We supply motors to firms that build pan-tilt heads and camera pods. They need a brushless gimbal motor with a built-in angle sensor, to turn one axis of a small camera head without end and report its angle. The picture must show no steps or backlash, and the camera must swing freely by hand without power. Customers' hoods keep rain off.

The customers' parts are fixed. Arm and camera plate each take four M2.5 screws on a 20 mm circle, standing out 2.5 to 4.5 mm from the arm and at most 2.5 mm from the plate. The plate has a central boss, 12.5 mm across and 12 mm long, which must sink into the motor. The controller feeds three phases from 12 V through a three-way DF13 connector. It gives the sensor 5 V and reads SPI or pulse width. Most arms are aluminium, about 6 K/W to air; some are plastic. Leads get torn, so they must be changed without opening the motor.

We turn, mill, wind and assemble. Suppliers nearby offer castings, springs, circuit boards, mouldings, magnets, sheet work, gears, pressings and coatings.

| Need | Target or limit |
|---|---|
| Volume | 5,000 a year |
| Works cost | €25 |
| Camera | 0.4 kg, centre up to 30 mm beyond the output face, any attitude |
| Torque | 0.11 N m rated; 0.25 N m for 3 s in a minute |
| Speed at 12 V, cold winding | 880 rpm unloaded; 550 rpm at rated torque |
| Input at that rated point | up to 11 W |
| Case, holding rated torque for good in 40 °C air | up to 65 °C |
| Body without cables | up to 45 mm diameter, 28 mm long |
| Mass | up to 120 g |
| Cogging | up to 0.003 N m |
| Angle | absolute at power-up, steps up to 0.05° |
| Lead | at least 250 mm |

---

**A boss that wants the middle of the motor**

The camera weighs 0.4 × 9.81 = 3.9 N; I use 4 N. Rated torque holds it with its centre 28 mm off the axis (0.11 / 3.9), so torque is there for poor balance and quick moves. The bearings' hard case is 4 N sideways, 30 mm beyond the output face.

A small geared motor would make the torque easily, but its teeth bring play and drag. The camera must swing freely, so the magnets drive it directly.

An inner rotor could fill the 45 mm limit. A 1 mm housing, 1.25 mm of yoke and 4.75 mm of teeth put its air gap at a radius of 15.5 mm. An outer rotor only 40 mm across has its gap at 17.5 mm. At equal length and loading, torque goes with the radius squared, so the inner rotor gives 0.78 of the torque from a larger body. I take the outer rotor and stay at 40 mm: I estimate 95 g there, and 45 mm has 27 % more area, which would use up the 120 g.

The boss needs a recess, which I make 13 mm across and 13 mm deep. The sensor at the other end takes 8 mm: cover floor 2.5, chip space 1.7, board 0.8, gap 0.5 and magnet 2.5. With small bearings below the recess, even a 28 mm motor leaves 7 mm for them. Two 3 mm bearings then have centres at most 4 mm apart, and the side load puts nearly 50 N on one of them. I put the bearings instead round a hub that holds the recess. Two 15 × 21 × 4 bearings have centres 10.6 and 19 mm above the mounting face, in a motor 25 mm long. The upper one carries 4 × 44.4 / 8.4 = 21 N, against a static rating of roughly 0.5 kN. The price is a stator bore of 23 mm, which leaves little iron behind the teeth.

**Torque from a thin ring of iron**

That thin iron settles the poles. Twelve slots with 14 poles need half the coils, but each pole carries 22/14 times the flux of a 22-pole rotor. With 22 poles, half a pole's flux is about 15 µWb. In a steel ring 1 mm thick, along 11 mm magnets, that is 1.4 T before leakage; with 14 poles it would be 2.1 T, and the ring would have to grow. Cogging also favours 24 slots and 22 poles, with 264 small steps a turn against 84. I accept 24 coils.

The speed sets the winding. A 12 V driver can make 12/√3 = 6.9 V peak a phase. At 880 rpm, or 92 rad/s, that is 0.075 V s, hence 1.5 × 0.075 = 0.113 N m per ampere of peak current. Eight coils of 30 turns a phase, 11 pole pairs and a winding factor of 0.95 need 30 µWb a tooth. A tooth 1.7 mm wide in a 9.8 mm stack then runs at 1.8 T, which is near the limit. Wire of 0.24 mm gives 2.5 ohms a phase. Rated torque takes 0.69 A rms and loses 3 × 0.69² × 2.5 = 3.6 W cold.

The air gap is 0.28 mm. With all bands at their worst, the ring's seat takes 0.05, the core's seat 0.08, its rim 0.04, the bearing seats 0.05 and the magnets 0.03, leaving 0.03 mm. A wider gap would be safer but would cost flux.

**Holding the rotor without play**

The hub's journal is 14.99 mm and the recess 13 mm, so the wall is 1 mm. A hollow stainless screw, M11 × 0.5, enters from the rear. Its flange clamps both inner rings and an aluminium spacer against the hub's shoulder. At 2 N m it pulls 2 / (0.2 × 0.011) = 0.9 kN, or 21 MPa in the hub wall.

The outer rings are bonded in the base. The lower one floats on a wave washer while its compound cures; 0.6 mm of squeeze at 24 N/mm sets 14 N of preload, and at least 10 N at the limits. That exceeds the camera's 4 N along the axis. Hub, spacer and base are all aluminium 6061, so at one temperature they grow alike along the axis. Across it, the base grows more than the steel rings bonded in it; how much preload that costs when warm is still to be calculated. Aluminium also carries the coils' heat to the arm.

**One sensor, one torn lead**

For absolute angle I use an AS5048A on the axis, facing a 6 mm magnet in a brass holder bonded in the hollow screw. A ring sensor would keep the shaft open, but nobody asks for a through hole. The chip sits on the far side of its board and senses through the laminate, 1.3 mm from the magnet, so only the bare side faces the turning parts. Through SPI, one step is 360 / 16,384 = 0.022°.

A circuit ring under the coils joins the starts to a three-way socket and the ends to the star point. The socket is bonded into the base, which takes a pull on the lead. The lead plugs in from below, in a notch through the cover. Opposite, a 17 mm window leaves room to pinch the sensor's plug. No cable crosses the joint.

**What €25 buys at 5,000 a year**

The cost aim settles how I make cap, base and cover. Die casting needs three dies, and every fit would still be turned. I turn them from bar and mill the rest. The base's bearing and stator seats come from one chucking, so that they run true. Flux ring and spacer start as tube.

The 140,000 laminations a year justify a progressive die. The sheet is 0.35 mm M270-35A with bonding varnish, so the stack needs no rivets. Epoxy 0.1 mm thick insulates it before winding. Bearings, magnets, washer, sockets and the crimped lead are bought.

The wound stator, with its circuit ring, is bonded on the base, then the upper bearing. The rotor is lowered in a fixture, because its magnets pull hard. Spacer, washer, lower bearing and hollow screw follow from the rear before the compound sets, then sensor board, cover and lead. For service, with cover and sensor board off, the hollow screw comes out with a two-pin driver and frees the rotor. The bonded bearings are not meant to be changed.

**What I can promise**

- **Body:** met, 40 mm across and 25 mm long.
- **Mass:** met by estimate, 95 g; to be weighed.
- **Customers' faces:** met. The boss has 0.25 mm a side and 1 mm at its end. Arm screws may enter 2.5 to 4.8 mm. Plate screws may enter 2.5 mm and no more, since a longer one can reach the upper bearing.
- **Camera load:** met by calculation at the bearings, 21 N on the worse one; the bonds that hold their outer rings are to be tested.
- **Rated torque and speeds:** to be tested. I calculate 880 rpm unloaded and estimate 550 rpm at 0.11 N m, both cold; a hot winding is slower.
- **Input:** not shown yet. 6.3 W of work and 3.6 W of copper loss make 9.9 W, which leaves 1.1 W under the limit of 11 W; iron and bearing losses come on top and are to be worked out and tested.
- **Peak torque:** to be tested. It takes 0.25 / 0.113 = 2.2 A, or about 2.3 A as the teeth saturate, under the plug's 2.5 A, and loses 20 W. The 8.2 g of copper warm by 20 / (8.2 × 0.385) = 6 K a second. The controller must limit current and time, because the motor has no thermistor or cut-out.
- **Case temperature:** on an aluminium arm I estimate 59 °C, to be tested. On a plastic arm it is missed: the case reaches 60 °C at only about 0.065 N m. Rated torque would take it beyond 40 + 20 × (0.11 / 0.065)² = 97 °C, as hotter copper loses more, and that burns fingers. I therefore release the motor for plastic arms only with a limit set in the controller: 0.065 N m rms over each minute, peaks included. That holds the case to about 60 °C, which, like the 59 °C on an aluminium arm, can still burn a hand within seconds and calls for a warning mark, not yet drawn. Nor does it end the miss, so I ask the buyer: can plastic arms carry an aluminium plate of about 6 K/W to air, with screws longer by its thickness?
- **Cogging, backlash and free swing:** to be tested; I expect under 0.001 N m of cogging. There are no gears to bring play, but the overhung camera's 21 N may unload part of a bearing that has 14 N of preload. The load on each ball, cold and warm, must be calculated first, and a stiffer washer chosen if any comes free.
- **Angle:** absolute at power-up, met. Steps are met through SPI, at 0.022°, but missed through pulse width, whose 12 bits give 0.088°. Before I release a motor to be read by pulse width, a small processor on the sensor board must send the pulses with 13 bits, 360 / 8,192 = 0.044°; its room, delay and price are to be worked out, and whether the customers' controllers can time such fine steps is to be checked. The drawing still lacks both this processor and the aluminium plate for plastic arms.
- **Controller:** connector met; the sensor's supply and signals stay open. The lead ends in a three-way DF13 plug; the sensor board takes 5 V, which a regulator beside the chip brings down to 3.3 V, and offers SPI and pulse width. The regulator's capacitors aren't in the model yet and must be added, and I ask the buyer whether the controllers work with 3.3 V signals.
- **Lead:** met, about 320 mm. It changes without opening the motor, though the motor may have to come off its arm.
- **Cost at 5,000 a year:** not costed; machining times and suppliers' prices are to be summed against the €25 before release. Bar turning, one bearing size, bonded joints and the stamped core serve it.

The weak spots I accept are the 0.03 mm worst-case air gap, a shaft closed by the chip, and no seal beyond the bearing shields and a 0.5 mm running gap.

design.py (build123d, millimetres) builds the pieces and their assembly, and ends with product, the parts list, where each made piece names the folder of its shop programs. Its other words: bodies: what moves as one, the first standing still; joins: how the copies of a body hold; joints: a tree, each at 0 in the pose drawn; flexible: thin and springy; cables: drawn only; order: each copy with the way it comes from, and how far; show: about six seconds of the product at work; in_place: wound, tied or threaded where it sits; yearly: how many are made in a year; spec: the ratings, loads, sizes and flows of such a product; drives: what moves each axis; tools: tool points with their payload; tolerances: datums, sizes and fits that matter, by piece.

FILE: design.py
"""Gimbal motor: a direct-drive outer rotor with 24 slots and 22 poles, and an AS5048A encoder in the rear cover."""

import math

from build123d import *


# ---- Outside
DRUM_D = 40
HEIGHT = 25
LAND_D, LAND_FOOT_D, LAND_H = 30, 30.8, 0.5
RIM_CHAMFER = 0.5
RECESS_D, RECESS_Z = 13, 12
MOUNT_PCD, MOUNT_COUNT, MOUNT_SINK_D = 20, 4, 3.2  # both faces: 4 x M2.5 on a circle of 20
MOUNT_THREAD, MOUNT_PITCH, MOUNT_DEPTH = 2.5, 0.45, 2.5  # screws enter the output face by this depth at most
ROTOR_ANGLE = 24  # of the first output hole
NOTCH_ANGLE = 198  # of the lead's notch, which is +x of all fixed pieces
NOTCH_W = 11.5
RING_TOP, RING_Z = 23.8, 9.6
BAND_TOP, BAND_Z = 9.1, 6.6
COVER_TOP = 6.4
LEAD_IN, EDGE = 0.3, 0.15  # chamfers of fits and of plain edges
GLUE_PLAY = 0.04  # on the diameter of bonded seats

# ---- Magnetic circuit, 11 pole pairs
SLOTS, POLES = 24, 22
STATOR_D, STATOR_BORE, STATOR_FLAT = 35, 23, 11.3
SHEET_T, SHEETS = 0.35, 28  # stacked to height within 0.2
CORE_Z = 10.8
CORE_H = SHEETS * SHEET_T
CORE_MID = CORE_Z + CORE_H / 2
SLOT_ROOT, TOOTH_W, TOOTH_END, SHOE_ROOT, SLOT_MOUTH, SLOT_R = 12.75, 1.7, 16.5, 16.85, 1.1, 0.25
TOOTH_PITCH = 360 / SLOTS
COAT_T, COAT_IN_D, COAT_OUT_D = 0.1, 24.8, 33.6
COIL_FROM, COIL_TO, COIL_END, COIL_GAP = 13, 16.35, 1.2, 0.1
COIL_H = CORE_H + 2 * (COAT_T + COIL_END)
COIL_Z = CORE_MID - COIL_H / 2
COAT_TOP = CORE_Z + CORE_H + COAT_T
SLEEVE_D, CROSSING_PITCH, WINDING_BEND = 24, 0.27, 0.85
TURNS, WINDING_D, PHASE_OHMS = 30, 0.24, 2.5
RING_BORE = 38
MAGNET_W, MAGNET_T, MAGNET_H, MAGNET_TOP = 4, 1.2, 11, 21.7

# ---- Bearings, 6702-ZZ round the hub
# The hollow shaft clamps both inner rings and their spacer against the hub's shoulder, so the rotor comes out when it is unscrewed.
# Both outer rings are bonded in the base; the lower one floats on the wave washer, which sets the preload, until its compound has cured.
# Hub, spacer and tube are of one alloy and grow alike, so the preload stays when they are warm.
BEARING_BORE, BEARING_D, BEARING_W = 15, 21, 4
INNER_LAND_D, OUTER_LAND_D, SHIELD_SET, BEARING_EDGE = 16.7, 19.3, 0.3, 0.2
SEAT_PLAY, JOURNAL_PLAY, SPACER_PLAY = 0.02, 0.01, 0.05
SEAT_D = BEARING_D + SEAT_PLAY
UPPER_Z, LOWER_Z = 17, 8.6
UPPER_TOP, LOWER_TOP = UPPER_Z + BEARING_W, LOWER_Z + BEARING_W
SPACER_BORE, SPACER_H = BEARING_BORE + SPACER_PLAY, UPPER_Z - LOWER_TOP
WAVE_D, WAVE_BORE, WAVE_T, WAVES, WAVE_FITTED, WAVE_FREE = 20.7, 18.9, 0.3, 3, 1, 1.6  # 24 N a mm: a preload of 14 N, 10 to 19 at the limits
WAVE_SEAT = LOWER_TOP + WAVE_FITTED

# ---- Rotor cap, inside
HUB_D, RING_SEAT_D = BEARING_BORE - JOURNAL_PLAY, RING_BORE - GLUE_PLAY
HUB_Z = LOWER_Z + 0.5  # it ends short of the shaft's flange, which bears on the inner ring alone
HUB_SHOULDER_D, LIP_BORE = 16.8, 35.4
WEB_Z = HEIGHT - MOUNT_DEPTH
POCKET_W = MAGNET_W + 0.1

# ---- Hollow shaft and magnet holder
SHAFT_D, SHAFT_BORE, STEM_D, STEM_BORE, STEM_TOP = 11, 8.8, 7.2, 5.5, 8.8
SHAFT_PITCH, RELIEF_D, RELIEF_W = 0.5, 10.3, 0.9  # M11 x 0.5; at 2 N m it clamps with 0.9 kN
SHAFT_Z, FLANGE_D, DRIVE_PCD, DRIVE_HOLES, DRIVE_HOLE = 6.1, 16.5, 13.4, 2, 1.5  # holes for a two-pin driver
HOLDER_Z, HOLDER_FLANGE_D, HOLDER_STEP = 5.5, 10.4, 8.1
HOLDER_D = SHAFT_BORE - GLUE_PLAY
SENSOR_D, SENSOR_H = 6, 2.5
SENSOR_POCKET_D = SENSOR_D + 2 * GLUE_PLAY
BEAD_H = 0.3

# ---- Base, inside
SEAT_Z, SPIGOT_D, SPIGOT_PLAY = 4, 37.8, 0.05
TUBE_D, TUBE_FLAT, CORE_SEAT_D = STATOR_BORE - GLUE_PLAY, STATOR_FLAT - 0.08, 24.6
SHOULDER_BORE, ENTRY_BORE, ENTRY_TOP = 18.8, 21.4, 8.3
WELL_IN_D, WELL_OUT_D, WELL_Z = 28.4, 38, 7.8
NOTCH_ROOT, CORNER_R = 15, 2.1
PORT_L, PORT_W, PORT_R = 7.4, 3.8, 1.3  # the motor socket stands in this opening

# ---- Rear cover and its screws
FLOOR_T, RELIEF_BORE, POCKET_D, COVER_CHAMFER = 2.5, 29, 28.6, 0.3
BOSS_D, BOSS_TOP, BOSS_ANGLE = 5, 3.7, 45  # the mounting threads lie in these bosses; a screw may enter 2.5 to 4.8
WINDOW_W, WINDOW_ROOT, WINDOW_Z = 17, 12.8, 0.8
COVER_PCD, COVER_SCREWS, COVER_SCREW_ANGLE = 33.6, 4, 45
COVER_THREAD, COVER_PITCH, COVER_SCREW_L = 2, 0.4, 5
COVER_HOLE, COVER_CBORE_D, COVER_CBORE_H = 2.4, 4.5, 2

# ---- Boards
BOARD_T = 0.8
BOARD_D, BOARD_PLAY, BOARD_TOP = 28.8, 0.2, 5
BOARD_Z = BOARD_TOP - BOARD_T
TONGUE_W, TONGUE_END, TONGUE_R = 11, 19.9, 0.6
BOARD_PCD, BOARD_SCREW_ANGLES, BOARD_HOLE = 24.8, (0, 105, 255), 1.8
BOARD_PASS = 3.2  # a long mounting screw passes through the board here, and stops on the base
BOARD_THREAD, BOARD_PITCH, BOARD_SCREW_L, BOARD_TAP_H, BOARD_DRILL_H = 1.6, 0.35, 3, 2.8, 3.4
CHIP_L, CHIP_W, CHIP_H, CHIP_SPAN, CHIP_PITCH = 5, 4.4, 1.1, 6.4, 0.65  # TSSOP-14
REGULATOR_L, REGULATOR_W, REGULATOR_H, REGULATOR_SPAN, REGULATOR_PITCH = 2.9, 1.3, 1.1, 2.4, 0.95  # SOT-23
REGULATOR_X = -8.5  # between the chip and its socket, clear of the cover's bosses
SOCKET_WAYS, SOCKET_W, SOCKET_L, SOCKET_H, SOCKET_MOUTH = 7, 9, 4.25, 2.95, 18.6  # JST SH, 1.0 pitch; its plug stands out of the drum
TERMINAL_D, TERMINAL_PLAY, TERMINAL_R, TERMINAL_HOLE = 37.4, 0.3, 17.4, 0.7
TERMINAL_BORE, TERMINAL_Z = WELL_IN_D + TERMINAL_PLAY, COIL_Z - BOARD_T
HEADER_W, HEADER_T, HEADER_H, HEADER_FLOOR = 5.4, 3.4, 4.3, 0.5  # the motor socket: Hirose DF13, 1.25 pitch
HEADER_OFFSET, HEADER_PIN_L, HEADER_TAIL, HEADER_HOLE = 0.5, 2.3, 0.5, 0.6  # its pins stand off its middle, and are cut to this height behind the ring
HEADER_GRIP = 0.04  # its friction lock: the cavity is this much narrower than the plug
PORT_X = TERMINAL_R - HEADER_OFFSET
# The teeth of each phase in the order of winding, from its lead to the star point.
# From tooth 0 round, a small letter being a coil wound the other way: UuUuwWwWVvVvuUuUWwWwvVvV
PHASES = {"V": (23, 22, 21, 20, 8, 9, 10, 11), "W": (4, 5, 6, 7, 19, 18, 17, 16), "U": (3, 2, 1, 0, 15, 14, 13, 12)}
LEAD_PLACES = {"V": -1, "W": 0, "U": 1}

# ---- Lead and plug
WIRE_D, WIRE_BEND, EXIT_HEADING = 0.9, 2.7, 155
TWIST_R, TWISTS, TWIST_START, TWIST_FROM, LEAD_STEPS = 0.55, 20.8, 30, 2, 120
WIRE_COLOURS = {"V": "#c0222c plastic", "W": "black plastic", "U": "white plastic"}
PLUG_L, PLUG_W, PLUG_T, PLUG_PITCH = 5, 4.25, 2, 1.25
PLUG_FLANGE_L, PLUG_FLANGE_W, PLUG_FLANGE_T, RIB_W, RIB_H = 1.1, 5.4, 3, 0.5, 0.6
CONTACT_W, CONTACT_T, CONTACT_FROM, CONTACT_TO, CRIMP_L, PIN_W = 1, 1.2, 0.8, 4.5, 1.5, 0.4
PLUG_AT, PLUG_HEADING = (-72.2, -9.9, PLUG_FLANGE_W / 2), 228
MOTOR_PLUG_Z = TERMINAL_Z - HEADER_FLOOR - PLUG_L  # the rear of the lead's other plug, in the notch
LEAD_PATH = [  # the middle of the three wires, coiled three times
    (-22.8, -3.2, 1.1), (-26, -3.6, 1.1), (-29.8, -4.7, 1.1), (-35, -5.8, 1.1), (-40.6, -6.6, 1.1), (-46.1, -7.1, 1.1), (-51.5, -7.3, 1.1),
    (-56.5, -6.9, 1.1), (-60.9, -5.3, 1.1), (-63.9, -2.1, 1.1), (-65.1, 2.3, 1.1), (-64.5, 7.3, 1.1), (-62, 11.9, 1.1), (-58.1, 15.8, 1.1),
    (-53.7, 18.4, 1.1), (-49.1, 19.7, 1.1), (-44.2, 19.5, 1.1), (-39.7, 17.7, 1.1), (-36.3, 14.3, 1.1), (-34.5, 9.7, 1.1), (-34.1, 4.8, 1.3),
    (-35, 0.3, 1.7), (-37.4, -3.2, 2.2), (-41.1, -5.4, 2.7), (-46, -6.7, 3), (-51.4, -7, 3), (-56.4, -6.1, 2.8), (-60.6, -3.9, 2.6),
    (-63.2, -0.2, 2.6), (-64, 4.2, 2.7), (-62.8, 8.8, 2.7), (-60, 12.7, 2.7), (-56.2, 15.6, 2.6), (-51.9, 17.2, 2.3), (-47.4, 17.6, 2),
    (-42.9, 16.8, 1.6), (-39.1, 14.6, 1.3), (-36.9, 11.2, 1.1), (-36.6, 7.2, 1.1), (-37.9, 2.9, 1.1), (-40.6, -1.1, 1.1), (-44.6, -4, 1.1),
    (-49.4, -5.1, 1.1), (-54.3, -4.6, 1.1), (-58, -2.6, 1.1), (-60.3, 1, 1.1), (-61, 5.6, 1.1), (-60, 10.1, 1.1), (-57.1, 13.6, 1.1),
    (-53.1, 15.5, 1.1), (-48.5, 15.8, 1.4), (-43.9, 14.8, 1.9), (-39.4, 12.6, 2.6), (-36.2, 9.2, 3.2), (-35.3, 4.9, 3.7), (-36.9, 0.7, 4.1),
    (-40.2, -3, 4.6), (-44.3, -5.6, 4.8), (-48.8, -6.8, 4.9), (-53.4, -6.3, 4.9), (-57.9, -5.4, 4.7), (-62.3, -5.5, 4.2), (-66.4, -7, 3.5),
]

ON_FLOOR = (Align.CENTER, Align.CENTER, Align.MIN)
HANGING = (Align.CENTER, Align.CENTER, Align.MAX)


def polar(radius, angle, z=0):
    return Vector(radius * math.cos(math.radians(angle)), radius * math.sin(math.radians(angle)), z)


def tooth_angle(tooth):
    return (tooth - 1.5) * TOOTH_PITCH


def board_screw_places():
    return [polar(BOARD_PCD / 2, angle) for angle in BOARD_SCREW_ANGLES]


def half_section(outline):
    """The sketch to revolve about z, from (diameter, z) corners."""
    with BuildSketch(Plane.XZ) as section:
        with BuildLine():
            Polyline([(d / 2, z) for d, z in outline], close=True)
        make_face()
    return section.sketch


def chamfered(corners):
    """An outline of (diameter, z) from square corners; a third number breaks that corner at 45 degrees."""
    outline = []
    for k, (d, z, *size) in enumerate(corners):
        if not size:
            outline.append((d, z))
            continue
        for to_d, to_z, *_ in (corners[k - 1], corners[(k + 1) % len(corners)]):
            step = size[0] / math.hypot((to_d - d) / 2, to_z - z)
            outline.append((d + (to_d - d) * step, z + (to_z - z) * step))
    return outline


# ---------------------------------------------------------------- rotor
def make_rotor_cap():
    """Output face and hub in one: the hub holds the recess and runs in both bearings."""
    face_z = HEIGHT - LAND_H
    with BuildPart() as cap:
        revolve(half_section(chamfered([
            (RECESS_D, HEIGHT, EDGE), (LAND_D, HEIGHT), (LAND_FOOT_D, face_z), (DRUM_D, face_z, RIM_CHAMFER), (DRUM_D, RING_TOP),
            (RING_SEAT_D, RING_TOP), (RING_SEAT_D, UPPER_TOP, LEAD_IN), (HUB_D, UPPER_TOP), (HUB_D, HUB_Z, LEAD_IN),
            (SHAFT_D, HUB_Z, EDGE), (SHAFT_D, RECESS_Z), (RECESS_D, RECESS_Z)])), Axis.Z)
        with BuildSketch(Plane.XY.offset(UPPER_TOP)):  # room for the coil ends
            Circle(LIP_BORE / 2)
            Circle(HUB_SHOULDER_D / 2, mode=Mode.SUBTRACT)
        extrude(amount=WEB_Z - UPPER_TOP, mode=Mode.SUBTRACT)
        with BuildSketch(Plane.XY.offset(UPPER_TOP)):  # the fingers between these pockets space and drive the magnets
            with PolarLocations(RING_BORE / 2, POLES):
                Rectangle(RING_BORE - LIP_BORE + 1, POCKET_W)
        extrude(amount=MAGNET_TOP - UPPER_TOP, mode=Mode.SUBTRACT)
        with Locations((0, 0, HEIGHT)), PolarLocations(MOUNT_PCD / 2, MOUNT_COUNT):
            CounterSinkHole(MOUNT_THREAD / 2, MOUNT_SINK_D / 2, MOUNT_DEPTH, 90)
    return cap.part


def make_flux_ring():
    with BuildPart() as ring:
        revolve(half_section(chamfered([
            (RING_BORE, RING_TOP, LEAD_IN), (DRUM_D, RING_TOP), (DRUM_D, RING_Z, EDGE), (RING_BORE, RING_Z)])), Axis.Z)
    return ring.part


def make_rotor_magnet():  # magnetised through its thickness, north or south toward the teeth
    back_r = RING_SEAT_D / 2
    with BuildPart() as magnet:
        with BuildSketch():
            Circle(back_r)
            Circle(back_r - MAGNET_T, mode=Mode.SUBTRACT)
            Rectangle(RING_BORE, MAGNET_W, align=(Align.MIN, Align.CENTER), mode=Mode.INTERSECT)
        extrude(amount=-MAGNET_H)
    return magnet.part


def make_hollow_shaft():
    """Screwed into the hub with thread lock: its flange clamps the inner rings, and it carries the magnet holder."""
    relief_top = LOWER_Z + RELIEF_W
    with BuildPart() as shaft:
        revolve(half_section(chamfered([
            (SHAFT_BORE, RECESS_Z, EDGE), (SHAFT_D, RECESS_Z, LEAD_IN), (SHAFT_D, relief_top), (RELIEF_D, relief_top), (RELIEF_D, LOWER_Z),
            (FLANGE_D, LOWER_Z), (FLANGE_D, SHAFT_Z, EDGE), (SHAFT_BORE, SHAFT_Z, LEAD_IN)])), Axis.Z)
        with Locations((0, 0, LOWER_Z)), PolarLocations(DRIVE_PCD / 2, DRIVE_HOLES):
            Hole(DRIVE_HOLE / 2, LOWER_Z - SHAFT_Z)
    return shaft.part


def make_magnet_holder():
    pocket_top = HOLDER_Z + SENSOR_H
    with BuildPart() as holder:
        revolve(half_section(chamfered([
            (STEM_BORE, STEM_TOP), (STEM_D, STEM_TOP, EDGE), (STEM_D, HOLDER_STEP), (HOLDER_D, HOLDER_STEP, LEAD_IN), (HOLDER_D, SHAFT_Z),
            (HOLDER_FLANGE_D, SHAFT_Z), (HOLDER_FLANGE_D, HOLDER_Z, EDGE), (SENSOR_POCKET_D, HOLDER_Z, LEAD_IN), (SENSOR_POCKET_D, pocket_top),
            (STEM_BORE, pocket_top)])), Axis.Z)
    return holder.part


def make_adhesive_bead():
    """The retaining compound that stands in the well between shaft and holder."""
    with BuildPart() as bead:
        with BuildSketch():
            Circle(SHAFT_BORE / 2)
            Circle(STEM_D / 2, mode=Mode.SUBTRACT)
        extrude(amount=BEAD_H)
    return bead.part


def make_sensor_magnet():
    with BuildPart() as magnet:
        Cylinder(SENSOR_D / 2, SENSOR_H, align=ON_FLOOR)
        chamfer(magnet.edges().filter_by(GeomType.CIRCLE), EDGE)
    return magnet.part


# ---------------------------------------------------------------- bearings and their preload
def make_bearing_inner_ring():
    with BuildPart() as ring:
        revolve(half_section(chamfered([
            (BEARING_BORE, 0, BEARING_EDGE), (INNER_LAND_D, 0), (INNER_LAND_D, BEARING_W), (BEARING_BORE, BEARING_W, BEARING_EDGE)])), Axis.Z)
    return ring.part


def make_bearing_outer_ring():  # shields, balls and cage as one with it
    shield_bore, top = INNER_LAND_D + 0.1, BEARING_W - SHIELD_SET
    with BuildPart() as ring:
        revolve(half_section(chamfered([
            (shield_bore, SHIELD_SET), (OUTER_LAND_D, SHIELD_SET), (OUTER_LAND_D, 0), (BEARING_D, 0, BEARING_EDGE),
            (BEARING_D, BEARING_W, BEARING_EDGE), (OUTER_LAND_D, BEARING_W), (OUTER_LAND_D, top), (shield_bore, top)])), Axis.Z)
    return ring.part


def make_wave_washer():  # drawn at its free height
    steps, swing = 8, (WAVE_FREE - WAVE_T) / 2
    with BuildPart() as washer:
        for wave in range(WAVES):
            for k in range(steps + 1):
                angle = 360 / WAVES * (wave + k / steps)
                middle = polar((WAVE_D + WAVE_BORE) / 4, angle, swing * math.sin(2 * math.pi * k / steps))
                with BuildSketch(Plane(middle, polar(1, angle), polar(1, angle - 90))):
                    Rectangle((WAVE_D - WAVE_BORE) / 2, WAVE_T)
            loft()
    return washer.part


def make_bearing_spacer():  # between the inner rings
    with BuildPart() as spacer:
        revolve(half_section(chamfered([
            (SPACER_BORE, 0, LEAD_IN), (INNER_LAND_D, 0), (INNER_LAND_D, SPACER_H), (SPACER_BORE, SPACER_H, LEAD_IN)])), Axis.Z)
    return spacer.part


# ---------------------------------------------------------------- stator
def slot_corners():
    """One slot about +x as (x, y, corner radius): root, the end of the tooth's flank, the shoe, and the mouth beyond the rim."""
    half = math.radians(TOOTH_PITCH / 2)
    root_y = SLOT_ROOT * math.tan(half) - TOOTH_W / 2 / math.cos(half)
    flank = polar(TOOTH_END, TOOTH_PITCH / 2) + polar(TOOTH_W / 2, TOOTH_PITCH / 2 - 90)
    side = [(SLOT_ROOT, root_y, SLOT_R), (flank.X, flank.Y, SLOT_R), (SHOE_ROOT, SLOT_MOUTH / 2, SLOT_R), (STATOR_D / 2 + 0.4, SLOT_MOUTH / 2, SLOT_R)]
    return [(x, -y, r) for x, y, r in side] + side[::-1]


def lamination_sketch():
    with BuildSketch() as slot:
        Polygon(*[(x, y) for x, y, _ in slot_corners()], align=None)
        fillet(slot.vertices(), SLOT_R)
    with BuildSketch() as bore:  # the flat clocks every sheet and takes the reaction torque
        Circle(STATOR_BORE / 2)
        with Locations((STATOR_FLAT, 0)):
            Rectangle(STATOR_BORE, STATOR_BORE, align=(Align.MIN, Align.CENTER), mode=Mode.SUBTRACT)
    with BuildSketch() as sheet:
        Circle(STATOR_D / 2)
        add(bore.sketch, mode=Mode.SUBTRACT)
        with PolarLocations(0, SLOTS):
            add(slot.sketch, mode=Mode.SUBTRACT)
    return sheet.sketch


def make_stator_lamination():
    with BuildPart() as lamination:
        extrude(lamination_sketch(), SHEET_T)
    return lamination.part


def make_slot_insulation():  # epoxy on both ends of the stack and in its slots
    with BuildSketch() as room:
        Polygon(*[(x, y) for x, y, _ in slot_corners()], align=None)
        offset(amount=-COAT_T, kind=Kind.INTERSECTION)
    with BuildPart() as coat:
        with BuildSketch(Plane.XY.offset(-COAT_T)):
            Circle(COAT_OUT_D / 2)
            Circle(COAT_IN_D / 2, mode=Mode.SUBTRACT)
            with PolarLocations(0, SLOTS):
                add(room.sketch, mode=Mode.SUBTRACT)
        extrude(amount=CORE_H + 2 * COAT_T)
        with BuildSketch(Plane.XY.offset(CORE_H)):  # the end with the crossings is coated to the bore; the other seats on the base
            Circle(COAT_IN_D / 2)
            Circle(STATOR_BORE / 2, mode=Mode.SUBTRACT)
        extrude(amount=COAT_T)
        extrude(lamination_sketch(), CORE_H, mode=Mode.SUBTRACT)
    return coat.part


def make_crossing_sleeve():  # the wire between the coils is drawn round it, clear of the bore and the tube
    with BuildPart() as sleeve:
        Cylinder(SLEEVE_D / 2, COIL_END, align=ON_FLOOR)
        Hole(STATOR_BORE / 2)
    return sleeve.part


def make_coil():  # the turns round one tooth, drawn as the room that they fill
    with BuildPart() as coil:
        for x in (COIL_FROM, COIL_TO):
            with BuildSketch(Plane.YZ.offset(x)):
                RectangleRounded(2 * x * math.tan(math.radians(TOOTH_PITCH / 2)) - COIL_GAP, COIL_H, COIL_END)
        loft(ruled=True)
        Box(STATOR_D, TOOTH_W + 2 * COAT_T, CORE_H + 2 * COAT_T, mode=Mode.SUBTRACT)
    return coil.part


def terminal_holes():
    """Where each phase's socket pin, first end and last end are soldered, on the ring as it lies with its socket up."""
    return {phase: (Vector(TERMINAL_R, -LEAD_PLACES[phase] * PLUG_PITCH), *(polar(TERMINAL_R, -tooth_angle(tooth)) for tooth in (teeth[0], teeth[-1])))
            for phase, teeth in PHASES.items()}


def make_terminal_ring():  # fitted face down; its bore is the pilot and its socket the key
    with BuildPart() as ring:
        with BuildSketch():
            Circle(TERMINAL_D / 2)
            Circle(TERMINAL_BORE / 2, mode=Mode.SUBTRACT)
            for pin, *ends in terminal_holes().values():
                with Locations(pin):
                    Circle(HEADER_HOLE / 2, mode=Mode.SUBTRACT)
                with Locations(*ends):
                    Circle(TERMINAL_HOLE / 2, mode=Mode.SUBTRACT)
        extrude(amount=BOARD_T)
    return ring.part


def make_motor_socket():  # it stands on z = 0, with its pins on the y axis
    with BuildPart() as socket:
        with Locations((-HEADER_OFFSET, 0)):
            Box(HEADER_T, HEADER_W, HEADER_H, align=ON_FLOOR)
        with BuildSketch(Plane.XY.offset(HEADER_FLOOR)):
            Rectangle(PLUG_T, PLUG_W - HEADER_GRIP)
            with Locations((-PLUG_T / 2, 0)), GridLocations(0, 2 * PLUG_PITCH, 1, 2):  # keyways
                Rectangle(RIB_H + 0.1, RIB_W + 0.1, align=(Align.MAX, Align.CENTER))
        extrude(amount=HEADER_H, mode=Mode.SUBTRACT)
        with BuildSketch(Plane.XY.offset(HEADER_FLOOR + HEADER_PIN_L)):
            with GridLocations(0, PLUG_PITCH, 1, len(PHASES)):
                Rectangle(PIN_W, PIN_W)
        extrude(amount=-(HEADER_PIN_L + HEADER_FLOOR + BOARD_T + HEADER_TAIL))
    return socket.part


def make_base():
    spigot_d, recess_d = SPIGOT_D - SPIGOT_PLAY, BOARD_D + BOARD_PLAY
    with BuildPart() as base:
        revolve(half_section(chamfered([
            (SEAT_D, UPPER_TOP, LEAD_IN), (TUBE_D, UPPER_TOP, LEAD_IN), (TUBE_D, CORE_Z), (CORE_SEAT_D, CORE_Z), (CORE_SEAT_D, BAND_TOP),
            (DRUM_D, BAND_TOP, EDGE), (DRUM_D, BAND_Z, EDGE), (spigot_d, BAND_Z), (spigot_d, SEAT_Z, LEAD_IN), (recess_d, SEAT_Z),
            (recess_d, BOARD_TOP), (ENTRY_BORE, BOARD_TOP, EDGE), (ENTRY_BORE, ENTRY_TOP - LEAD_IN), (SEAT_D, ENTRY_TOP),
            (SEAT_D, WAVE_SEAT), (SHOULDER_BORE, WAVE_SEAT), (SHOULDER_BORE, UPPER_Z), (SEAT_D, UPPER_Z)])), Axis.Z)
        with BuildSketch(Plane.XY.offset(WELL_Z)):  # well for the terminal ring
            Circle(WELL_OUT_D / 2)
            Circle(WELL_IN_D / 2, mode=Mode.SUBTRACT)
        extrude(amount=BAND_TOP - WELL_Z, mode=Mode.SUBTRACT)
        with Locations((TUBE_FLAT, 0, CORE_Z)):  # flat for the laminations
            Box(1, STATOR_BORE, UPPER_TOP - CORE_Z, align=(Align.MIN, Align.CENTER, Align.MIN), mode=Mode.SUBTRACT)
        with BuildSketch(Plane.XY.offset(SEAT_Z)):  # the lead's way out
            with Locations((NOTCH_ROOT, 0)):
                RectangleRounded(DRUM_D / 2, NOTCH_W, CORNER_R, align=(Align.MIN, Align.CENTER))
        extrude(amount=BAND_Z - SEAT_Z, mode=Mode.SUBTRACT)
        with BuildSketch(Plane.XY.offset(BAND_Z)):  # opening for the motor socket
            with Locations((PORT_X, 0)):
                RectangleRounded(PORT_W, PORT_L, PORT_R)
        extrude(amount=WELL_Z - BAND_Z, mode=Mode.SUBTRACT)
        with Locations((0, 0, SEAT_Z)):  # the board's tongue lies in this gap, which clocks it
            Box(DRUM_D, NOTCH_W, BOARD_TOP - SEAT_Z, align=(Align.MAX, Align.CENTER, Align.MIN), mode=Mode.SUBTRACT)
        with Locations((0, 0, WELL_Z)), PolarLocations(COVER_PCD / 2, COVER_SCREWS, COVER_SCREW_ANGLE):
            Hole(COVER_THREAD / 2, WELL_Z - SEAT_Z)
        core_r = (BOARD_THREAD - BOARD_PITCH) / 2
        with Locations((0, 0, BOARD_TOP)), Locations(*board_screw_places()):
            Cylinder(BOARD_THREAD / 2, BOARD_TAP_H, align=ON_FLOOR, mode=Mode.SUBTRACT)
            Cylinder(core_r, BOARD_DRILL_H, align=ON_FLOOR, mode=Mode.SUBTRACT)
    return base.part


# ---------------------------------------------------------------- encoder and cover
def make_encoder_board():  # parts on top; it is fitted face down, and the chip senses through it
    with BuildPart() as board:
        with BuildSketch() as outline:
            Circle(TONGUE_END)
            Rectangle(DRUM_D, TONGUE_W, align=(Align.MAX, Align.CENTER), mode=Mode.INTERSECT)
            Circle(BOARD_D / 2)
            fillet(outline.vertices().filter_by_position(Axis.X, -TONGUE_END, 0), TONGUE_R)
            with Locations(*board_screw_places()):
                Circle(BOARD_HOLE / 2, mode=Mode.SUBTRACT)
            with PolarLocations(MOUNT_PCD / 2, MOUNT_COUNT, BOSS_ANGLE):
                Circle(BOARD_PASS / 2, mode=Mode.SUBTRACT)
        extrude(amount=BOARD_T)
    return board.part


def make_encoder_chip():
    with BuildPart() as chip:
        Box(CHIP_L, CHIP_W, CHIP_H, align=ON_FLOOR)
        with GridLocations(CHIP_PITCH, 0, 7, 1):
            Box(0.25, CHIP_SPAN, 0.2, align=ON_FLOOR)
    return chip.part


def make_regulator():  # two legs toward +x, one toward -x
    with BuildPart() as regulator:
        Box(REGULATOR_W, REGULATOR_L, REGULATOR_H, align=ON_FLOOR)
        with Locations((0, -REGULATOR_PITCH, 0), (0, REGULATOR_PITCH, 0)):
            Box(REGULATOR_SPAN / 2, 0.4, 0.2, align=(Align.MIN, Align.CENTER, Align.MIN))
        Box(REGULATOR_SPAN / 2, 0.4, 0.2, align=(Align.MAX, Align.CENTER, Align.MIN))
    return regulator.part


def make_encoder_socket():  # its mouth at x = 0 looks toward -x
    depth, from_mouth = 3.2, (Align.MIN, Align.CENTER, Align.MIN)
    with BuildPart() as socket:
        Box(SOCKET_L, SOCKET_W, SOCKET_H, align=from_mouth)
        with Locations((0, 0, 0.5)):
            Box(depth, SOCKET_W - 1.6, 1.95, align=from_mouth, mode=Mode.SUBTRACT)
        with Locations((0, 0, 1.5)):  # keyways
            Box(depth, SOCKET_W - 0.8, 0.7, align=from_mouth, mode=Mode.SUBTRACT)
        with Locations((1, 0, 1.4)), GridLocations(0, 1, 1, SOCKET_WAYS):  # pins
            Box(depth, 0.2, 0.6, align=from_mouth)
        with Locations((SOCKET_L, 0, 0)), GridLocations(0, 1, 1, SOCKET_WAYS):  # solder tails
            Box(0.7, 0.2, 0.2, align=from_mouth)
    return socket.part


def make_rear_cover():
    with BuildPart() as cover:
        revolve(half_section(chamfered([
            (0, 0), (DRUM_D, 0, COVER_CHAMFER), (DRUM_D, COVER_TOP, EDGE), (SPIGOT_D, COVER_TOP, LEAD_IN), (SPIGOT_D, SEAT_Z),
            (RELIEF_BORE, SEAT_Z), (RELIEF_BORE, BOSS_TOP), (0, BOSS_TOP)])), Axis.Z)
        with BuildSketch(Plane.XY.offset(FLOOR_T)) as pocket:  # room for the board's parts, between the bosses
            Circle(POCKET_D / 2)
            with PolarLocations((MOUNT_PCD - BOSS_D) / 2, MOUNT_COUNT, BOSS_ANGLE):
                SlotOverall(POCKET_D / 2, BOSS_D, align=(Align.MIN, Align.CENTER), mode=Mode.SUBTRACT)
            fillet([corner for corner in pocket.vertices() if math.hypot(corner.X, corner.Y) > POCKET_D / 2 - 0.1], CORNER_R)
        extrude(amount=BOSS_TOP - FLOOR_T, mode=Mode.SUBTRACT)
        with BuildSketch():  # notch for the lead
            with Locations((NOTCH_ROOT, 0)):
                RectangleRounded(DRUM_D / 2, NOTCH_W, CORNER_R, align=(Align.MIN, Align.CENTER))
        extrude(amount=COVER_TOP, mode=Mode.SUBTRACT)
        with BuildSketch(Plane.XY.offset(WINDOW_Z)):  # window for the encoder's socket, with room to pinch its plug
            with Locations((-WINDOW_ROOT, 0)):
                RectangleRounded(DRUM_D / 2, WINDOW_W, CORNER_R, align=(Align.MAX, Align.CENTER))
        extrude(amount=COVER_TOP, mode=Mode.SUBTRACT)
        with Locations(Rot(180, 0, 0)):  # mounting threads and cover screws
            with PolarLocations(MOUNT_PCD / 2, MOUNT_COUNT, BOSS_ANGLE):
                CounterSinkHole(MOUNT_THREAD / 2, MOUNT_SINK_D / 2, BOSS_TOP, 90)
            with PolarLocations(COVER_PCD / 2, COVER_SCREWS, COVER_SCREW_ANGLE):
                CounterBoreHole(COVER_HOLE / 2, COVER_CBORE_D / 2, COVER_CBORE_H, SEAT_Z)
    return cover.part


def make_pan_screw(d, length):  # ISO 7045
    head_d, head_h = 2 * d, round(0.8 * d, 1)
    with BuildPart() as screw:
        Cylinder(head_d / 2, head_h, align=ON_FLOOR)
        fillet(screw.edges().sort_by(Axis.Z)[-1], 0.55 * head_h)
        with BuildSketch(Plane.XY.offset(head_h)):
            Rectangle(d, d / 4)
            Rectangle(d / 4, d)
        extrude(amount=-0.6 * head_h, mode=Mode.SUBTRACT)
        Cylinder(d / 2, length, align=HANGING)
        chamfer(screw.edges().sort_by(Axis.Z)[0], 0.12 * d)
    return screw.part


# ---------------------------------------------------------------- plug and wires
def make_plug_housing():  # the wires enter at x = 0
    from_rear = (Align.MIN, Align.CENTER, Align.CENTER)
    with BuildPart() as plug:
        Box(PLUG_L, PLUG_W, PLUG_T, align=from_rear)
        chamfer(plug.edges().group_by(Axis.X)[-1], 0.2)
        Box(PLUG_FLANGE_L, PLUG_FLANGE_W, PLUG_FLANGE_T, align=from_rear)
        with Locations((PLUG_FLANGE_L, 0, PLUG_T / 2)), GridLocations(0, 2 * PLUG_PITCH, 1, 2):  # key ribs
            Box(PLUG_L / 2, RIB_W, RIB_H, align=from_rear)
        with GridLocations(0, PLUG_PITCH, 1, len(PHASES)):
            Box(CONTACT_TO, CONTACT_W, CONTACT_T, align=from_rear, mode=Mode.SUBTRACT)
            Box(PLUG_L, PIN_W + 0.2, PIN_W + 0.2, align=from_rear, mode=Mode.SUBTRACT)
    return plug.part


def make_plug_contact():
    with BuildPart() as contact:
        with BuildSketch(Plane.YZ.offset(CONTACT_FROM)):
            Rectangle(CONTACT_W, CONTACT_T)
            Rectangle(PIN_W, PIN_W, mode=Mode.SUBTRACT)
        extrude(amount=CONTACT_TO - CONTACT_FROM)
        with BuildSketch(Plane.YZ.offset(CONTACT_FROM)):
            Circle(WIRE_D / 2)
        extrude(amount=CRIMP_L, mode=Mode.SUBTRACT)
    return contact.part


FIXED = Rot(0, 0, NOTCH_ANGLE)
TURNING = Rot(0, 0, ROTOR_ANGLE)
FACE_DOWN = Rot(180, 0, 0)
PLUG = Pos(PLUG_AT) * Rot(0, 0, PLUG_HEADING) * Rot(90, 0, 0)
MOTOR_PLUG = FIXED * Pos(TERMINAL_R, 0, MOTOR_PLUG_Z) * Rot(0, -90, 0)
UP = Vector(0, 0, 1)


def fixed(vector):
    return vector.rotate(Axis.Z, NOTCH_ANGLE)


def cable(d, finish, way):
    return {"d": d, "finish": finish, "through": [["stator", list(point), list(heading.normalized())] for point, heading in way]}


def lead_wire(phase):
    """From its contact in the motor's plug down and out of the notch, along the twisted coil and into its contact in the free plug."""
    path, place = Edge.make_spline([Vector(p) for p in LEAD_PATH]), LEAD_PLACES[phase]
    twisted = []
    for k in range(LEAD_STEPS + 1):
        ahead = path.tangent_at(k / LEAD_STEPS)
        side = ahead.cross(UP).normalized()
        share = min(max((k - TWIST_FROM) / (LEAD_STEPS - 2 * TWIST_FROM), 0), 1)
        turn = polar(TWIST_R, TWIST_START - 120 * (place + 1) - 360 * TWISTS * share)
        twisted.append(path.position_at(k / LEAD_STEPS) + side * turn.X + side.cross(ahead) * turn.Y)
    rear, out = fixed(Vector(TERMINAL_R, place * PLUG_PITCH, MOTOR_PLUG_Z)), polar(1, EXIT_HEADING)
    bend = [(rear + (out * (1 - a.X) - UP * a.Y) * WIRE_BEND, out * a.Y - UP * a.X) for a in (polar(1, 30 * k) for k in range(4))]
    into_plug, entry = polar(1, PLUG_HEADING), Vector(PLUG_AT) - UP * place * PLUG_PITCH
    free = [bend[-1][0], *twisted, entry]
    return cable(WIRE_D, WIRE_COLOURS[phase], [
        (rear + UP * (CONTACT_FROM + CRIMP_L), -UP), *bend,
        *[(point, after - before) for before, point, after in zip(free, free[1:], free[2:])],
        (entry, into_plug), (entry + into_plug * (CONTACT_FROM + CRIMP_L), into_plug)])


def winding_wires(phase):
    """The enamelled wire between a phase's coils, and its two ends down to the terminal ring."""
    teeth, bend, wires = PHASES[phase], WINDING_BEND, []
    for tooth in (teeth[0], teeth[-1]):
        angle = NOTCH_ANGLE + tooth_angle(tooth)
        wires.append([*[(polar(radius, angle, COIL_Z + bend), polar(1, angle)) for radius in (COIL_TO, TERMINAL_R - bend)],
                      *[(polar(TERMINAL_R, angle, z), -UP) for z in (COIL_Z, TERMINAL_Z)]])
    for here, there in zip(teeth, teeth[1:]):
        start, sweep = NOTCH_ANGLE + tooth_angle(here), ((there - here + SLOTS // 2) % SLOTS - SLOTS // 2) * TOOTH_PITCH
        hand, steps = math.copysign(1, sweep), round(abs(sweep) / TOOTH_PITCH)
        layer = len(PHASES) if steps == 1 else LEAD_PLACES[phase] + 1  # the three long crossings lie on the coat, the short links over them
        z, corner = COAT_TOP + (layer + 0.5) * CROSSING_PITCH, hand * math.degrees(bend / (COIL_FROM - bend))
        round_yoke = [start + corner + (sweep - 2 * corner) * k / steps for k in range(steps + 1)]
        wires.append([(polar(COIL_FROM, start, z), polar(-1, start)), *[(polar(COIL_FROM - bend, a, z), polar(hand, a + 90)) for a in round_yoke],
                      (polar(COIL_FROM, start + sweep, z), polar(1, start + sweep))])
    return [cable(WINDING_D, "copper", way) for way in wires]

if __name__ == "__main__":
    lamination, coil, rotor_magnet, contact = make_stator_lamination(), make_coil(), make_rotor_magnet(), make_plug_contact()
    inner_ring, outer_ring, plug = make_bearing_inner_ring(), make_bearing_outer_ring(), make_plug_housing()
    board_screw, cover_screw = make_pan_screw(BOARD_THREAD, BOARD_SCREW_L), make_pan_screw(COVER_THREAD, COVER_SCREW_L)
    assembly = Compound(children=[
        FIXED * make_base(),  # Base-1
        *[FIXED * Pos(0, 0, CORE_Z + k * SHEET_T) * lamination for k in range(SHEETS)],  # Stator lamination
        FIXED * Pos(0, 0, CORE_Z) * make_slot_insulation(),  # Slot insulation-1
        *[FIXED * Rot(0, 0, tooth_angle(k)) * Pos(0, 0, CORE_MID) * coil for k in range(SLOTS)],  # Coil
        Pos(0, 0, COAT_TOP) * make_crossing_sleeve(),  # Crossing sleeve-1
        FIXED * Pos(0, 0, COIL_Z) * FACE_DOWN * make_terminal_ring(),  # Terminal ring-1
        FIXED * Pos(TERMINAL_R, 0, TERMINAL_Z) * FACE_DOWN * make_motor_socket(),  # Motor socket-1
        *[Pos(0, 0, z) * outer_ring for z in (UPPER_Z, LOWER_Z)],  # Bearing outer ring
        *[Pos(0, 0, z) * inner_ring for z in (UPPER_Z, LOWER_Z)],  # Bearing inner ring
        Pos(0, 0, LOWER_TOP) * make_bearing_spacer(),  # Bearing spacer-1
        Pos(0, 0, WAVE_SEAT - WAVE_FITTED / 2) * make_wave_washer(),  # Wave washer-1
        TURNING * make_rotor_cap(),  # Rotor cap-1
        TURNING * make_flux_ring(),  # Flux ring-1
        *[TURNING * place * Pos(0, 0, MAGNET_TOP) * rotor_magnet for place in PolarLocations(0, POLES // 2)],  # Rotor magnet north
        *[TURNING * place * Pos(0, 0, MAGNET_TOP) * rotor_magnet for place in PolarLocations(0, POLES // 2, 360 / POLES)],  # Rotor magnet south
        TURNING * make_hollow_shaft(),  # Hollow shaft-1
        TURNING * make_magnet_holder(),  # Magnet holder-1
        Pos(0, 0, HOLDER_STEP) * make_adhesive_bead(),  # Adhesive bead-1
        Pos(0, 0, HOLDER_Z) * make_sensor_magnet(),  # Sensor magnet-1
        FIXED * Pos(0, 0, BOARD_TOP) * FACE_DOWN * make_encoder_board(),  # Encoder board-1
        FIXED * Pos(0, 0, BOARD_Z) * FACE_DOWN * make_encoder_chip(),  # Encoder chip-1
        FIXED * Pos(REGULATOR_X, 0, BOARD_Z) * FACE_DOWN * make_regulator(),  # Regulator-1
        FIXED * Pos(-SOCKET_MOUTH, 0, BOARD_Z) * FACE_DOWN * make_encoder_socket(),  # Encoder socket-1
        *[FIXED * Pos(place) * Pos(0, 0, BOARD_Z) * FACE_DOWN * board_screw for place in board_screw_places()],  # Board screw, thread lock
        FIXED * make_rear_cover(),  # Rear cover-1
        *[FIXED * place * Pos(0, 0, COVER_CBORE_H) * FACE_DOWN * cover_screw for place in PolarLocations(COVER_PCD / 2, COVER_SCREWS, COVER_SCREW_ANGLE)],  # Cover screw, thread lock
        *[end * plug for end in (PLUG, MOTOR_PLUG)],  # Plug housing
        *[end * place * contact for end in (PLUG, MOTOR_PLUG) for place in GridLocations(0, PLUG_PITCH, 1, len(PHASES))],  # Plug contact
    ])


def copies(name, count):
    return [f"{name}-{k + 1}" for k in range(count)]


def put(names, way, travel):
    return {"put": names, "from": [0, 0, way], "travel": travel}


def fit(diameter, z, size, position=None, ra=1.6):
    """The tolerance of a round face about the axis."""
    return {"at": [0, diameter / 2, z], "size": size, "ra": ra, **({"position": position} if position else {})}


def shaft_thread(male, from_z):
    return [{"male": male, "d": SHAFT_D, "pitch": SHAFT_PITCH, "from": [0, 0, from_z], "to": [0, 0, RECESS_Z]}]


LAMINATIONS, COILS, CONTACTS = copies("Stator lamination", SHEETS), copies("Coil", SLOTS), copies("Plug contact", 2 * len(PHASES))
NORTHS, SOUTHS = copies("Rotor magnet north", POLES // 2), copies("Rotor magnet south", POLES // 2)
MAGNETS = NORTHS + SOUTHS
ARC_MAGNET = f"NdFeB N42H arc magnet {MAGNET_H} x {MAGNET_W} x {MAGNET_T} +-0.03, nickel plated"
BEARING = "ball bearing 6702-ZZ, 15 x 21 x 4"
PLUG_UNIT = "crimp plug Hirose DF13-3S-1.25C with DF13-2630SCF contacts, 3 ways, 2.5 A on AWG 26"
ANODISED = "#2b2b2f anodised aluminium"
RATED_TORQUE, PEAK_TORQUE, CAMERA_OVERHANG = 0.11, 0.25, 30

product = {
    "name": "Brushless gimbal motor with AS5048A encoder",
    "yearly": 5000,
    "pieces": {
        "Rotor cap": {"folder": "rotor_cap", "material": "aluminium 6061-T6", "finish": ANODISED, "threads": shaft_thread(False, HUB_Z)},
        "Flux ring": {"folder": "flux_ring", "material": "mild steel S235", "finish": "#333134 paint"},
        "Hollow shaft": {"folder": "hollow_shaft", "material": "stainless steel 303", "finish": "stainless steel", "threads": shaft_thread(True, LOWER_Z + RELIEF_W)},
        "Bearing spacer": {"folder": "bearing_spacer", "material": "aluminium 6061-T6", "finish": "aluminium"},
        "Magnet holder": {"folder": "magnet_holder", "material": "brass C360", "finish": "#e8d8b8 brass"},
        "Base": {"folder": "base", "material": "aluminium 6061-T6", "finish": ANODISED},
        "Rear cover": {"folder": "rear_cover", "material": "aluminium 6061-T6", "finish": ANODISED},
        "Stator lamination": {"folder": "stator_lamination", "material": "electrical steel M270-35A", "finish": "steel"},
        "Terminal ring": {"folder": "terminal_ring", "material": "FR4", "finish": "green plastic"},
        "Encoder board": {"folder": "encoder_board", "material": "FR4", "finish": "green plastic"},
        "Slot insulation": {"bought": "insulating epoxy resin, fused on 0.1 mm thick", "material": "epoxy resin", "finish": "#2f6fa8 plastic", "grams": 0.4},
        "Coil": {"bought": f"enamelled copper wire {WINDING_D} mm, class 155, {TURNS} turns", "material": "copper", "finish": "copper", "grams": 0.34},
        "Crossing sleeve": {"bought": f"insulating sleeve, aramid paper tube {STATOR_BORE} x {SLEEVE_D}, cut {COIL_END} long", "material": "aramid paper",
                            "finish": "#e6dcc0 plastic", "grams": 0.04},
        "Rotor magnet north": {"bought": f"{ARC_MAGNET}, north on the hollow face, marked red", "material": "NdFeB", "finish": "nickel", "grams": 0.4},
        "Rotor magnet south": {"bought": f"{ARC_MAGNET}, south on the hollow face", "material": "NdFeB", "finish": "nickel", "grams": 0.4},
        "Sensor magnet": {"bought": "NdFeB N35H magnet 6 x 2.5, magnetised across, black epoxy", "material": "NdFeB", "finish": "black paint", "grams": 0.53},
        "Adhesive bead": {"bought": "retaining resin, anaerobic and light-curing, green", "material": "acrylic resin", "finish": "#2e3314 plastic", "grams": 0.01},
        "Bearing outer ring": {"bought": BEARING, "material": "bearing steel 100Cr6", "finish": "steel", "grams": 2.3},
        "Bearing inner ring": {"bought": BEARING, "material": "bearing steel 100Cr6", "finish": "steel", "grams": 1.1},
        "Wave washer": {"bought": f"wave spring washer {WAVE_BORE} x {WAVE_D} x {WAVE_T}, {WAVES} waves, free height {WAVE_FREE}", "material": "spring steel",
                        "finish": "blackened steel", "grams": 0.13, "flexible": True},
        "Encoder chip": {"bought": "AS5048A magnetic encoder chip, 14 bits, 3.3 V 15 mA, TSSOP-14", "finish": "black plastic", "grams": 0.06},
        "Regulator": {"bought": "voltage regulator MCP1700T-3302E/TT, 3.3 V, 250 mA, SOT-23", "finish": "black plastic", "grams": 0.01},
        "Encoder socket": {"bought": "socket JST SM07B-SRSS-TB, 7 ways, 1 A", "finish": "#efe8d8 plastic", "grams": 0.15},
        "Motor socket": {"bought": "socket Hirose DF13-3P-1.25DSA, 3 ways, 2.5 A", "finish": "#efe8d8 plastic", "grams": 0.08},
        "Board screw, thread lock": {"bought": f"ISO7045 M{BOARD_THREAD}x{BOARD_SCREW_L}", "finish": "stainless steel"},
        "Cover screw, thread lock": {"bought": f"ISO7045 M{COVER_THREAD}x{COVER_SCREW_L}", "finish": "blackened steel"},
        "Plug housing": {"bought": PLUG_UNIT, "material": "PA6", "finish": "white plastic", "grams": 0.04},  # PA66
        "Plug contact": {"bought": PLUG_UNIT, "material": "phosphor bronze", "finish": "tin", "grams": 0.02},
    },
    "bodies": {
        "stator": ["Base-1"],
        "rotor": ["Rotor cap-1", "Flux ring-1", *MAGNETS, "Hollow shaft-1", "Magnet holder-1", "Adhesive bead-1", "Sensor magnet-1",
                  *copies("Bearing inner ring", 2), "Bearing spacer-1"],
    },
    "joins": [
        *[[lower, upper, "glue"] for lower, upper in zip(LAMINATIONS, LAMINATIONS[1:])],  # bonding varnish, baked under pressure
        *[[sheet, "Base-1", "glue"] for sheet in LAMINATIONS],
        *[["Slot insulation-1", sheet, "glue"] for sheet in LAMINATIONS],  # fused on
        *[[coil, "Slot insulation-1", "glue"] for coil in COILS],  # wound tight and varnished
        ["Crossing sleeve-1", "Slot insulation-1", "glue"],
        *[["Terminal ring-1", coil, "glue"] for coil in COILS],  # a bead of epoxy
        ["Motor socket-1", "Terminal ring-1", "solder"],
        ["Motor socket-1", "Base-1", "glue"],  # so the base, and not the solder, takes a pull on the lead
        ["Plug housing-2", "Motor socket-1", "press"],  # its friction lock
        *[[ring, "Base-1", "glue"] for ring in copies("Bearing outer ring", 2)],
        ["Flux ring-1", "Rotor cap-1", "glue"],
        *[[magnet, "Flux ring-1", "glue"] for magnet in MAGNETS],
        ["Magnet holder-1", "Hollow shaft-1", "glue"],
        *[["Adhesive bead-1", wall, "glue"] for wall in ("Magnet holder-1", "Hollow shaft-1")],
        ["Sensor magnet-1", "Magnet holder-1", "glue"],
        ["Encoder chip-1", "Encoder board-1", "solder"],
        ["Regulator-1", "Encoder board-1", "solder"],
        ["Encoder socket-1", "Encoder board-1", "solder"],
    ],
    "joints": [{"name": "pan", "type": "hinge", "on": "stator", "moves": "rotor", "at": [0, 0, CORE_MID], "axis": [0, 0, 1]}],
    # 0.113 N m an ampere of peak current and 5 ohms between phases: 880 rpm unloaded and 550 rpm at the rated torque, on 12 V, cold.
    # That torque loses 3.6 W cold. Held for good it needs an aluminium arm of 6 K/W or better under the cover: in air of 40 C it then loses 4.7 W,
    #   with the winding at 68 C and the case at 59 C. On an arm that takes no heat the case reaches 60 C at 0.065 N m, or in 5 minutes at the rated torque.
    # The peak loses 20 W and warms the winding by 6 K a second: the controller allows it for 3 s in a minute.
    "drives": [{"joint": "pan", "by": ["Coil-1", "Flux ring-1"], "rated": RATED_TORQUE, "peak": PEAK_TORQUE, "speed": 3300, "brake": False}],
    "tools": [{"on": "Rotor cap-1", "at": [0, 0, HEIGHT], "payload_kg": 0.4}],
    # Motor rail: 12 V from the gimbal's three-phase driver, 0.7 A rms rated and limited there to 2.3 A peak, by the ready-made twisted lead with a plug
    #   at each end (AWG 26: red V, black W, white U) to the motor socket on the terminal ring, and by the enamelled wire through eight coils a phase to the star point.
    # Encoder rail: 5 V, 15 mA from the gimbal's controller, whose own cable plugs into the encoder socket with the SPI and PWM lines;
    #   a regulator on the board gives the chip 3.3 V, which is also the level of these lines.
    # There is no brake, fan or stop button: the controller disables its driver. No cable crosses the joint.
    "cables": [*[lead_wire(phase) for phase in PHASES], *[wire for phase in PHASES for wire in winding_wires(phase)]],
    "order": [
        {"group": "terminals", "steps": [
            {"put": ["Terminal ring-1"]},
            put(["Motor socket-1"], -1, 5)]},
        {"group": "stator", "steps": [
            {"put": LAMINATIONS[:1]},
            *[put([sheet], 1, 5) for sheet in LAMINATIONS[1:]],
            {"put": ["Slot insulation-1"], "in_place": "poured"},  # powder, fused on the hot stack
            put(["Crossing sleeve-1"], 1, 5),
            *[{"put": [COILS[tooth]], "in_place": "wound"} for teeth in PHASES.values() for tooth in teeth],
            put(["@terminals"], -1, 5)]},  # on a mandrel with the base's pilot, flat and opening; the winding's ends are soldered from the free side
        {"group": "rotor", "steps": [
            {"put": ["Rotor cap-1"]},
            put(["Flux ring-1"], -1, 20),
            put(NORTHS, -1, 20),  # into every other pocket
            put(SOUTHS, -1, 20)]},
        {"group": "shaft", "steps": [
            {"put": ["Hollow shaft-1"]},
            put(["Magnet holder-1"], -1, 6),
            put(["Sensor magnet-1"], -1, 6),
            {"put": ["Adhesive bead-1"], "in_place": "poured"}]},
        {"group": "encoder", "steps": [
            {"put": ["Encoder board-1"]},
            put(["Encoder chip-1", "Regulator-1", "Encoder socket-1"], -1, 5)]},
        {"group": "free plug", "steps": [  # the lead comes crimped and twisted from its maker
            {"put": ["Plug housing-1"]},
            *[{"put": [contact], "from": list(polar(-1, PLUG_HEADING)), "travel": 6} for contact in CONTACTS[:len(PHASES)]]]},
        {"group": "motor plug", "steps": [
            {"put": ["Plug housing-2"]},
            *[put([contact], -1, 6) for contact in CONTACTS[len(PHASES):]]]},
        {"put": ["Base-1"]},
        put(["@stator"], 1, 18),
        put(["Bearing outer ring-1", "Bearing inner ring-1"], 1, 8),
        put(["@rotor"], 1, 20),  # in a fixture, against the pull of the magnets
        put(["Bearing spacer-1"], -1, 14),
        put(["Wave washer-1"], -1, 12),
        put(["Bearing outer ring-2", "Bearing inner ring-2"], -1, 12),
        put(["@shaft"], -1, 10),  # its thread takes hold while the washer is still free, and draws the bearing in before the compound sets
        put(["@encoder"], -1, 5),
        put(copies("Board screw, thread lock", len(BOARD_SCREW_ANGLES)), -1, 8),
        put(["Rear cover-1"], -1, 8),
        put(copies("Cover screw, thread lock", COVER_SCREWS), -1, 10),
        put(["@motor plug"], -1, 10),
        put(["@free plug"], 1, 10),
    ],
    "show": [
        {"move": {"pan": 70}, "seconds": 1.2},
        {"move": {"pan": -70}, "seconds": 1.6},
        {"move": {"pan": 0}, "seconds": 0.8},
        {"move": {"pan": 360}, "seconds": 2.4, "steady": True},
    ],
    # With every band at its worst the air gap of 0.28 keeps 0.03: the ring's seat takes 0.05, the core's seat 0.08 and its rim 0.04,
    #   the bearings' seats 0.05, and the magnets 0.03.
    "tolerances": {
        "Rotor cap": {"general": "ISO 2768-fH", "datums": [[(HUB_D + HUB_SHOULDER_D) / 4, 0, UPPER_TOP], [HUB_D / 2, 0, UPPER_Z]],
                      "features": [fit(HUB_D, UPPER_Z, "h6", ra=0.8), fit(RING_SEAT_D, WEB_Z, "h6", 0.02)]},
        "Flux ring": {"general": "ISO 2768-fH", "datums": [[(DRUM_D + RING_BORE) / 4, 0, RING_TOP], [RING_BORE / 2, 0, CORE_MID]],
                      "features": [fit(RING_BORE, CORE_MID, "H7")]},
        "Stator lamination": {"general": "ISO 2768-fH", "datums": [[0, SLEEVE_D / 2, 0], [0, STATOR_BORE / 2, SHEET_T / 2]],
                              "features": [fit(STATOR_BORE, SHEET_T / 2, [0, 0.07], ra=3.2),
                                           {"at": list(polar(STATOR_D / 2, tooth_angle(0), SHEET_T / 2)), "size": [-0.07, 0], "position": 0.07}]},
        "Base": {"general": "ISO 2768-fH", "datums": [[0, COVER_PCD / 2, SEAT_Z], [0, SEAT_D / 2, UPPER_Z + BEARING_W / 2]],
                 "features": [*[fit(SEAT_D, z + BEARING_W / 2, "H7", 0.02, 0.8) for z in (UPPER_Z, LOWER_Z)],
                              fit(TUBE_D, CORE_MID, "h7", 0.02), fit(SPIGOT_D - SPIGOT_PLAY, BOARD_TOP, "h8", 0.05)]},
        "Rear cover": {"general": "ISO 2768-fH", "datums": [[0, COVER_PCD / 2, SEAT_Z], [0, SPIGOT_D / 2, BOARD_TOP]],
                       "features": [fit(SPIGOT_D, BOARD_TOP, "H8")]},
        "Bearing spacer": {"general": "ISO 2768-fH", "datums": [[0, (INNER_LAND_D - LEAD_IN) / 2, 0], [0, SPACER_BORE / 2, SPACER_H / 2]],
                           "features": [fit(SPACER_BORE, SPACER_H / 2, "H8"), {"at": [0, (INNER_LAND_D - LEAD_IN) / 2, SPACER_H], "place": 0.03}]},
        "Hollow shaft": {"general": "ISO 2768-fH", "datums": [[0, DRIVE_PCD / 2, LOWER_Z], [0, SHAFT_BORE / 2, HOLDER_STEP]],
                         "features": [fit(SHAFT_BORE, HOLDER_STEP, "H8")]},
        "Magnet holder": {"general": "ISO 2768-fH", "datums": [[0, (HOLDER_D + HOLDER_FLANGE_D) / 4, SHAFT_Z], [0, HOLDER_D / 2, HOLDER_Z + SENSOR_H / 2]],
                          "features": [fit(HOLDER_D, HOLDER_Z + SENSOR_H / 2, "h8"), fit(SENSOR_POCKET_D, HOLDER_Z + SENSOR_H / 2, "H9", 0.05)]},
    },
    "spec": {
        "grams": 95,
        "volts": 12,
        "watts": 11,
        "rpm": 880,
        "mates": [["Rotor cap-1", f"PCD {MOUNT_PCD}"], ["Rear cover-1", f"PCD {MOUNT_PCD}"]],
        "loads": [  # the camera standing, hanging and overhung, and the peak torque
            *[{"on": "Rotor cap-1", "newtons": 4, "way": [0, 0, way], "at": [0, 0, HEIGHT]} for way in (-1, 1)],
            {"on": "Rotor cap-1", "newtons": 4, "way": [1, 0, 0], "at": [0, 0, HEIGHT + CAMERA_OVERHANG]},
            {"joint": "pan", "newton_metres": PEAK_TORQUE},
        ],
    },
}
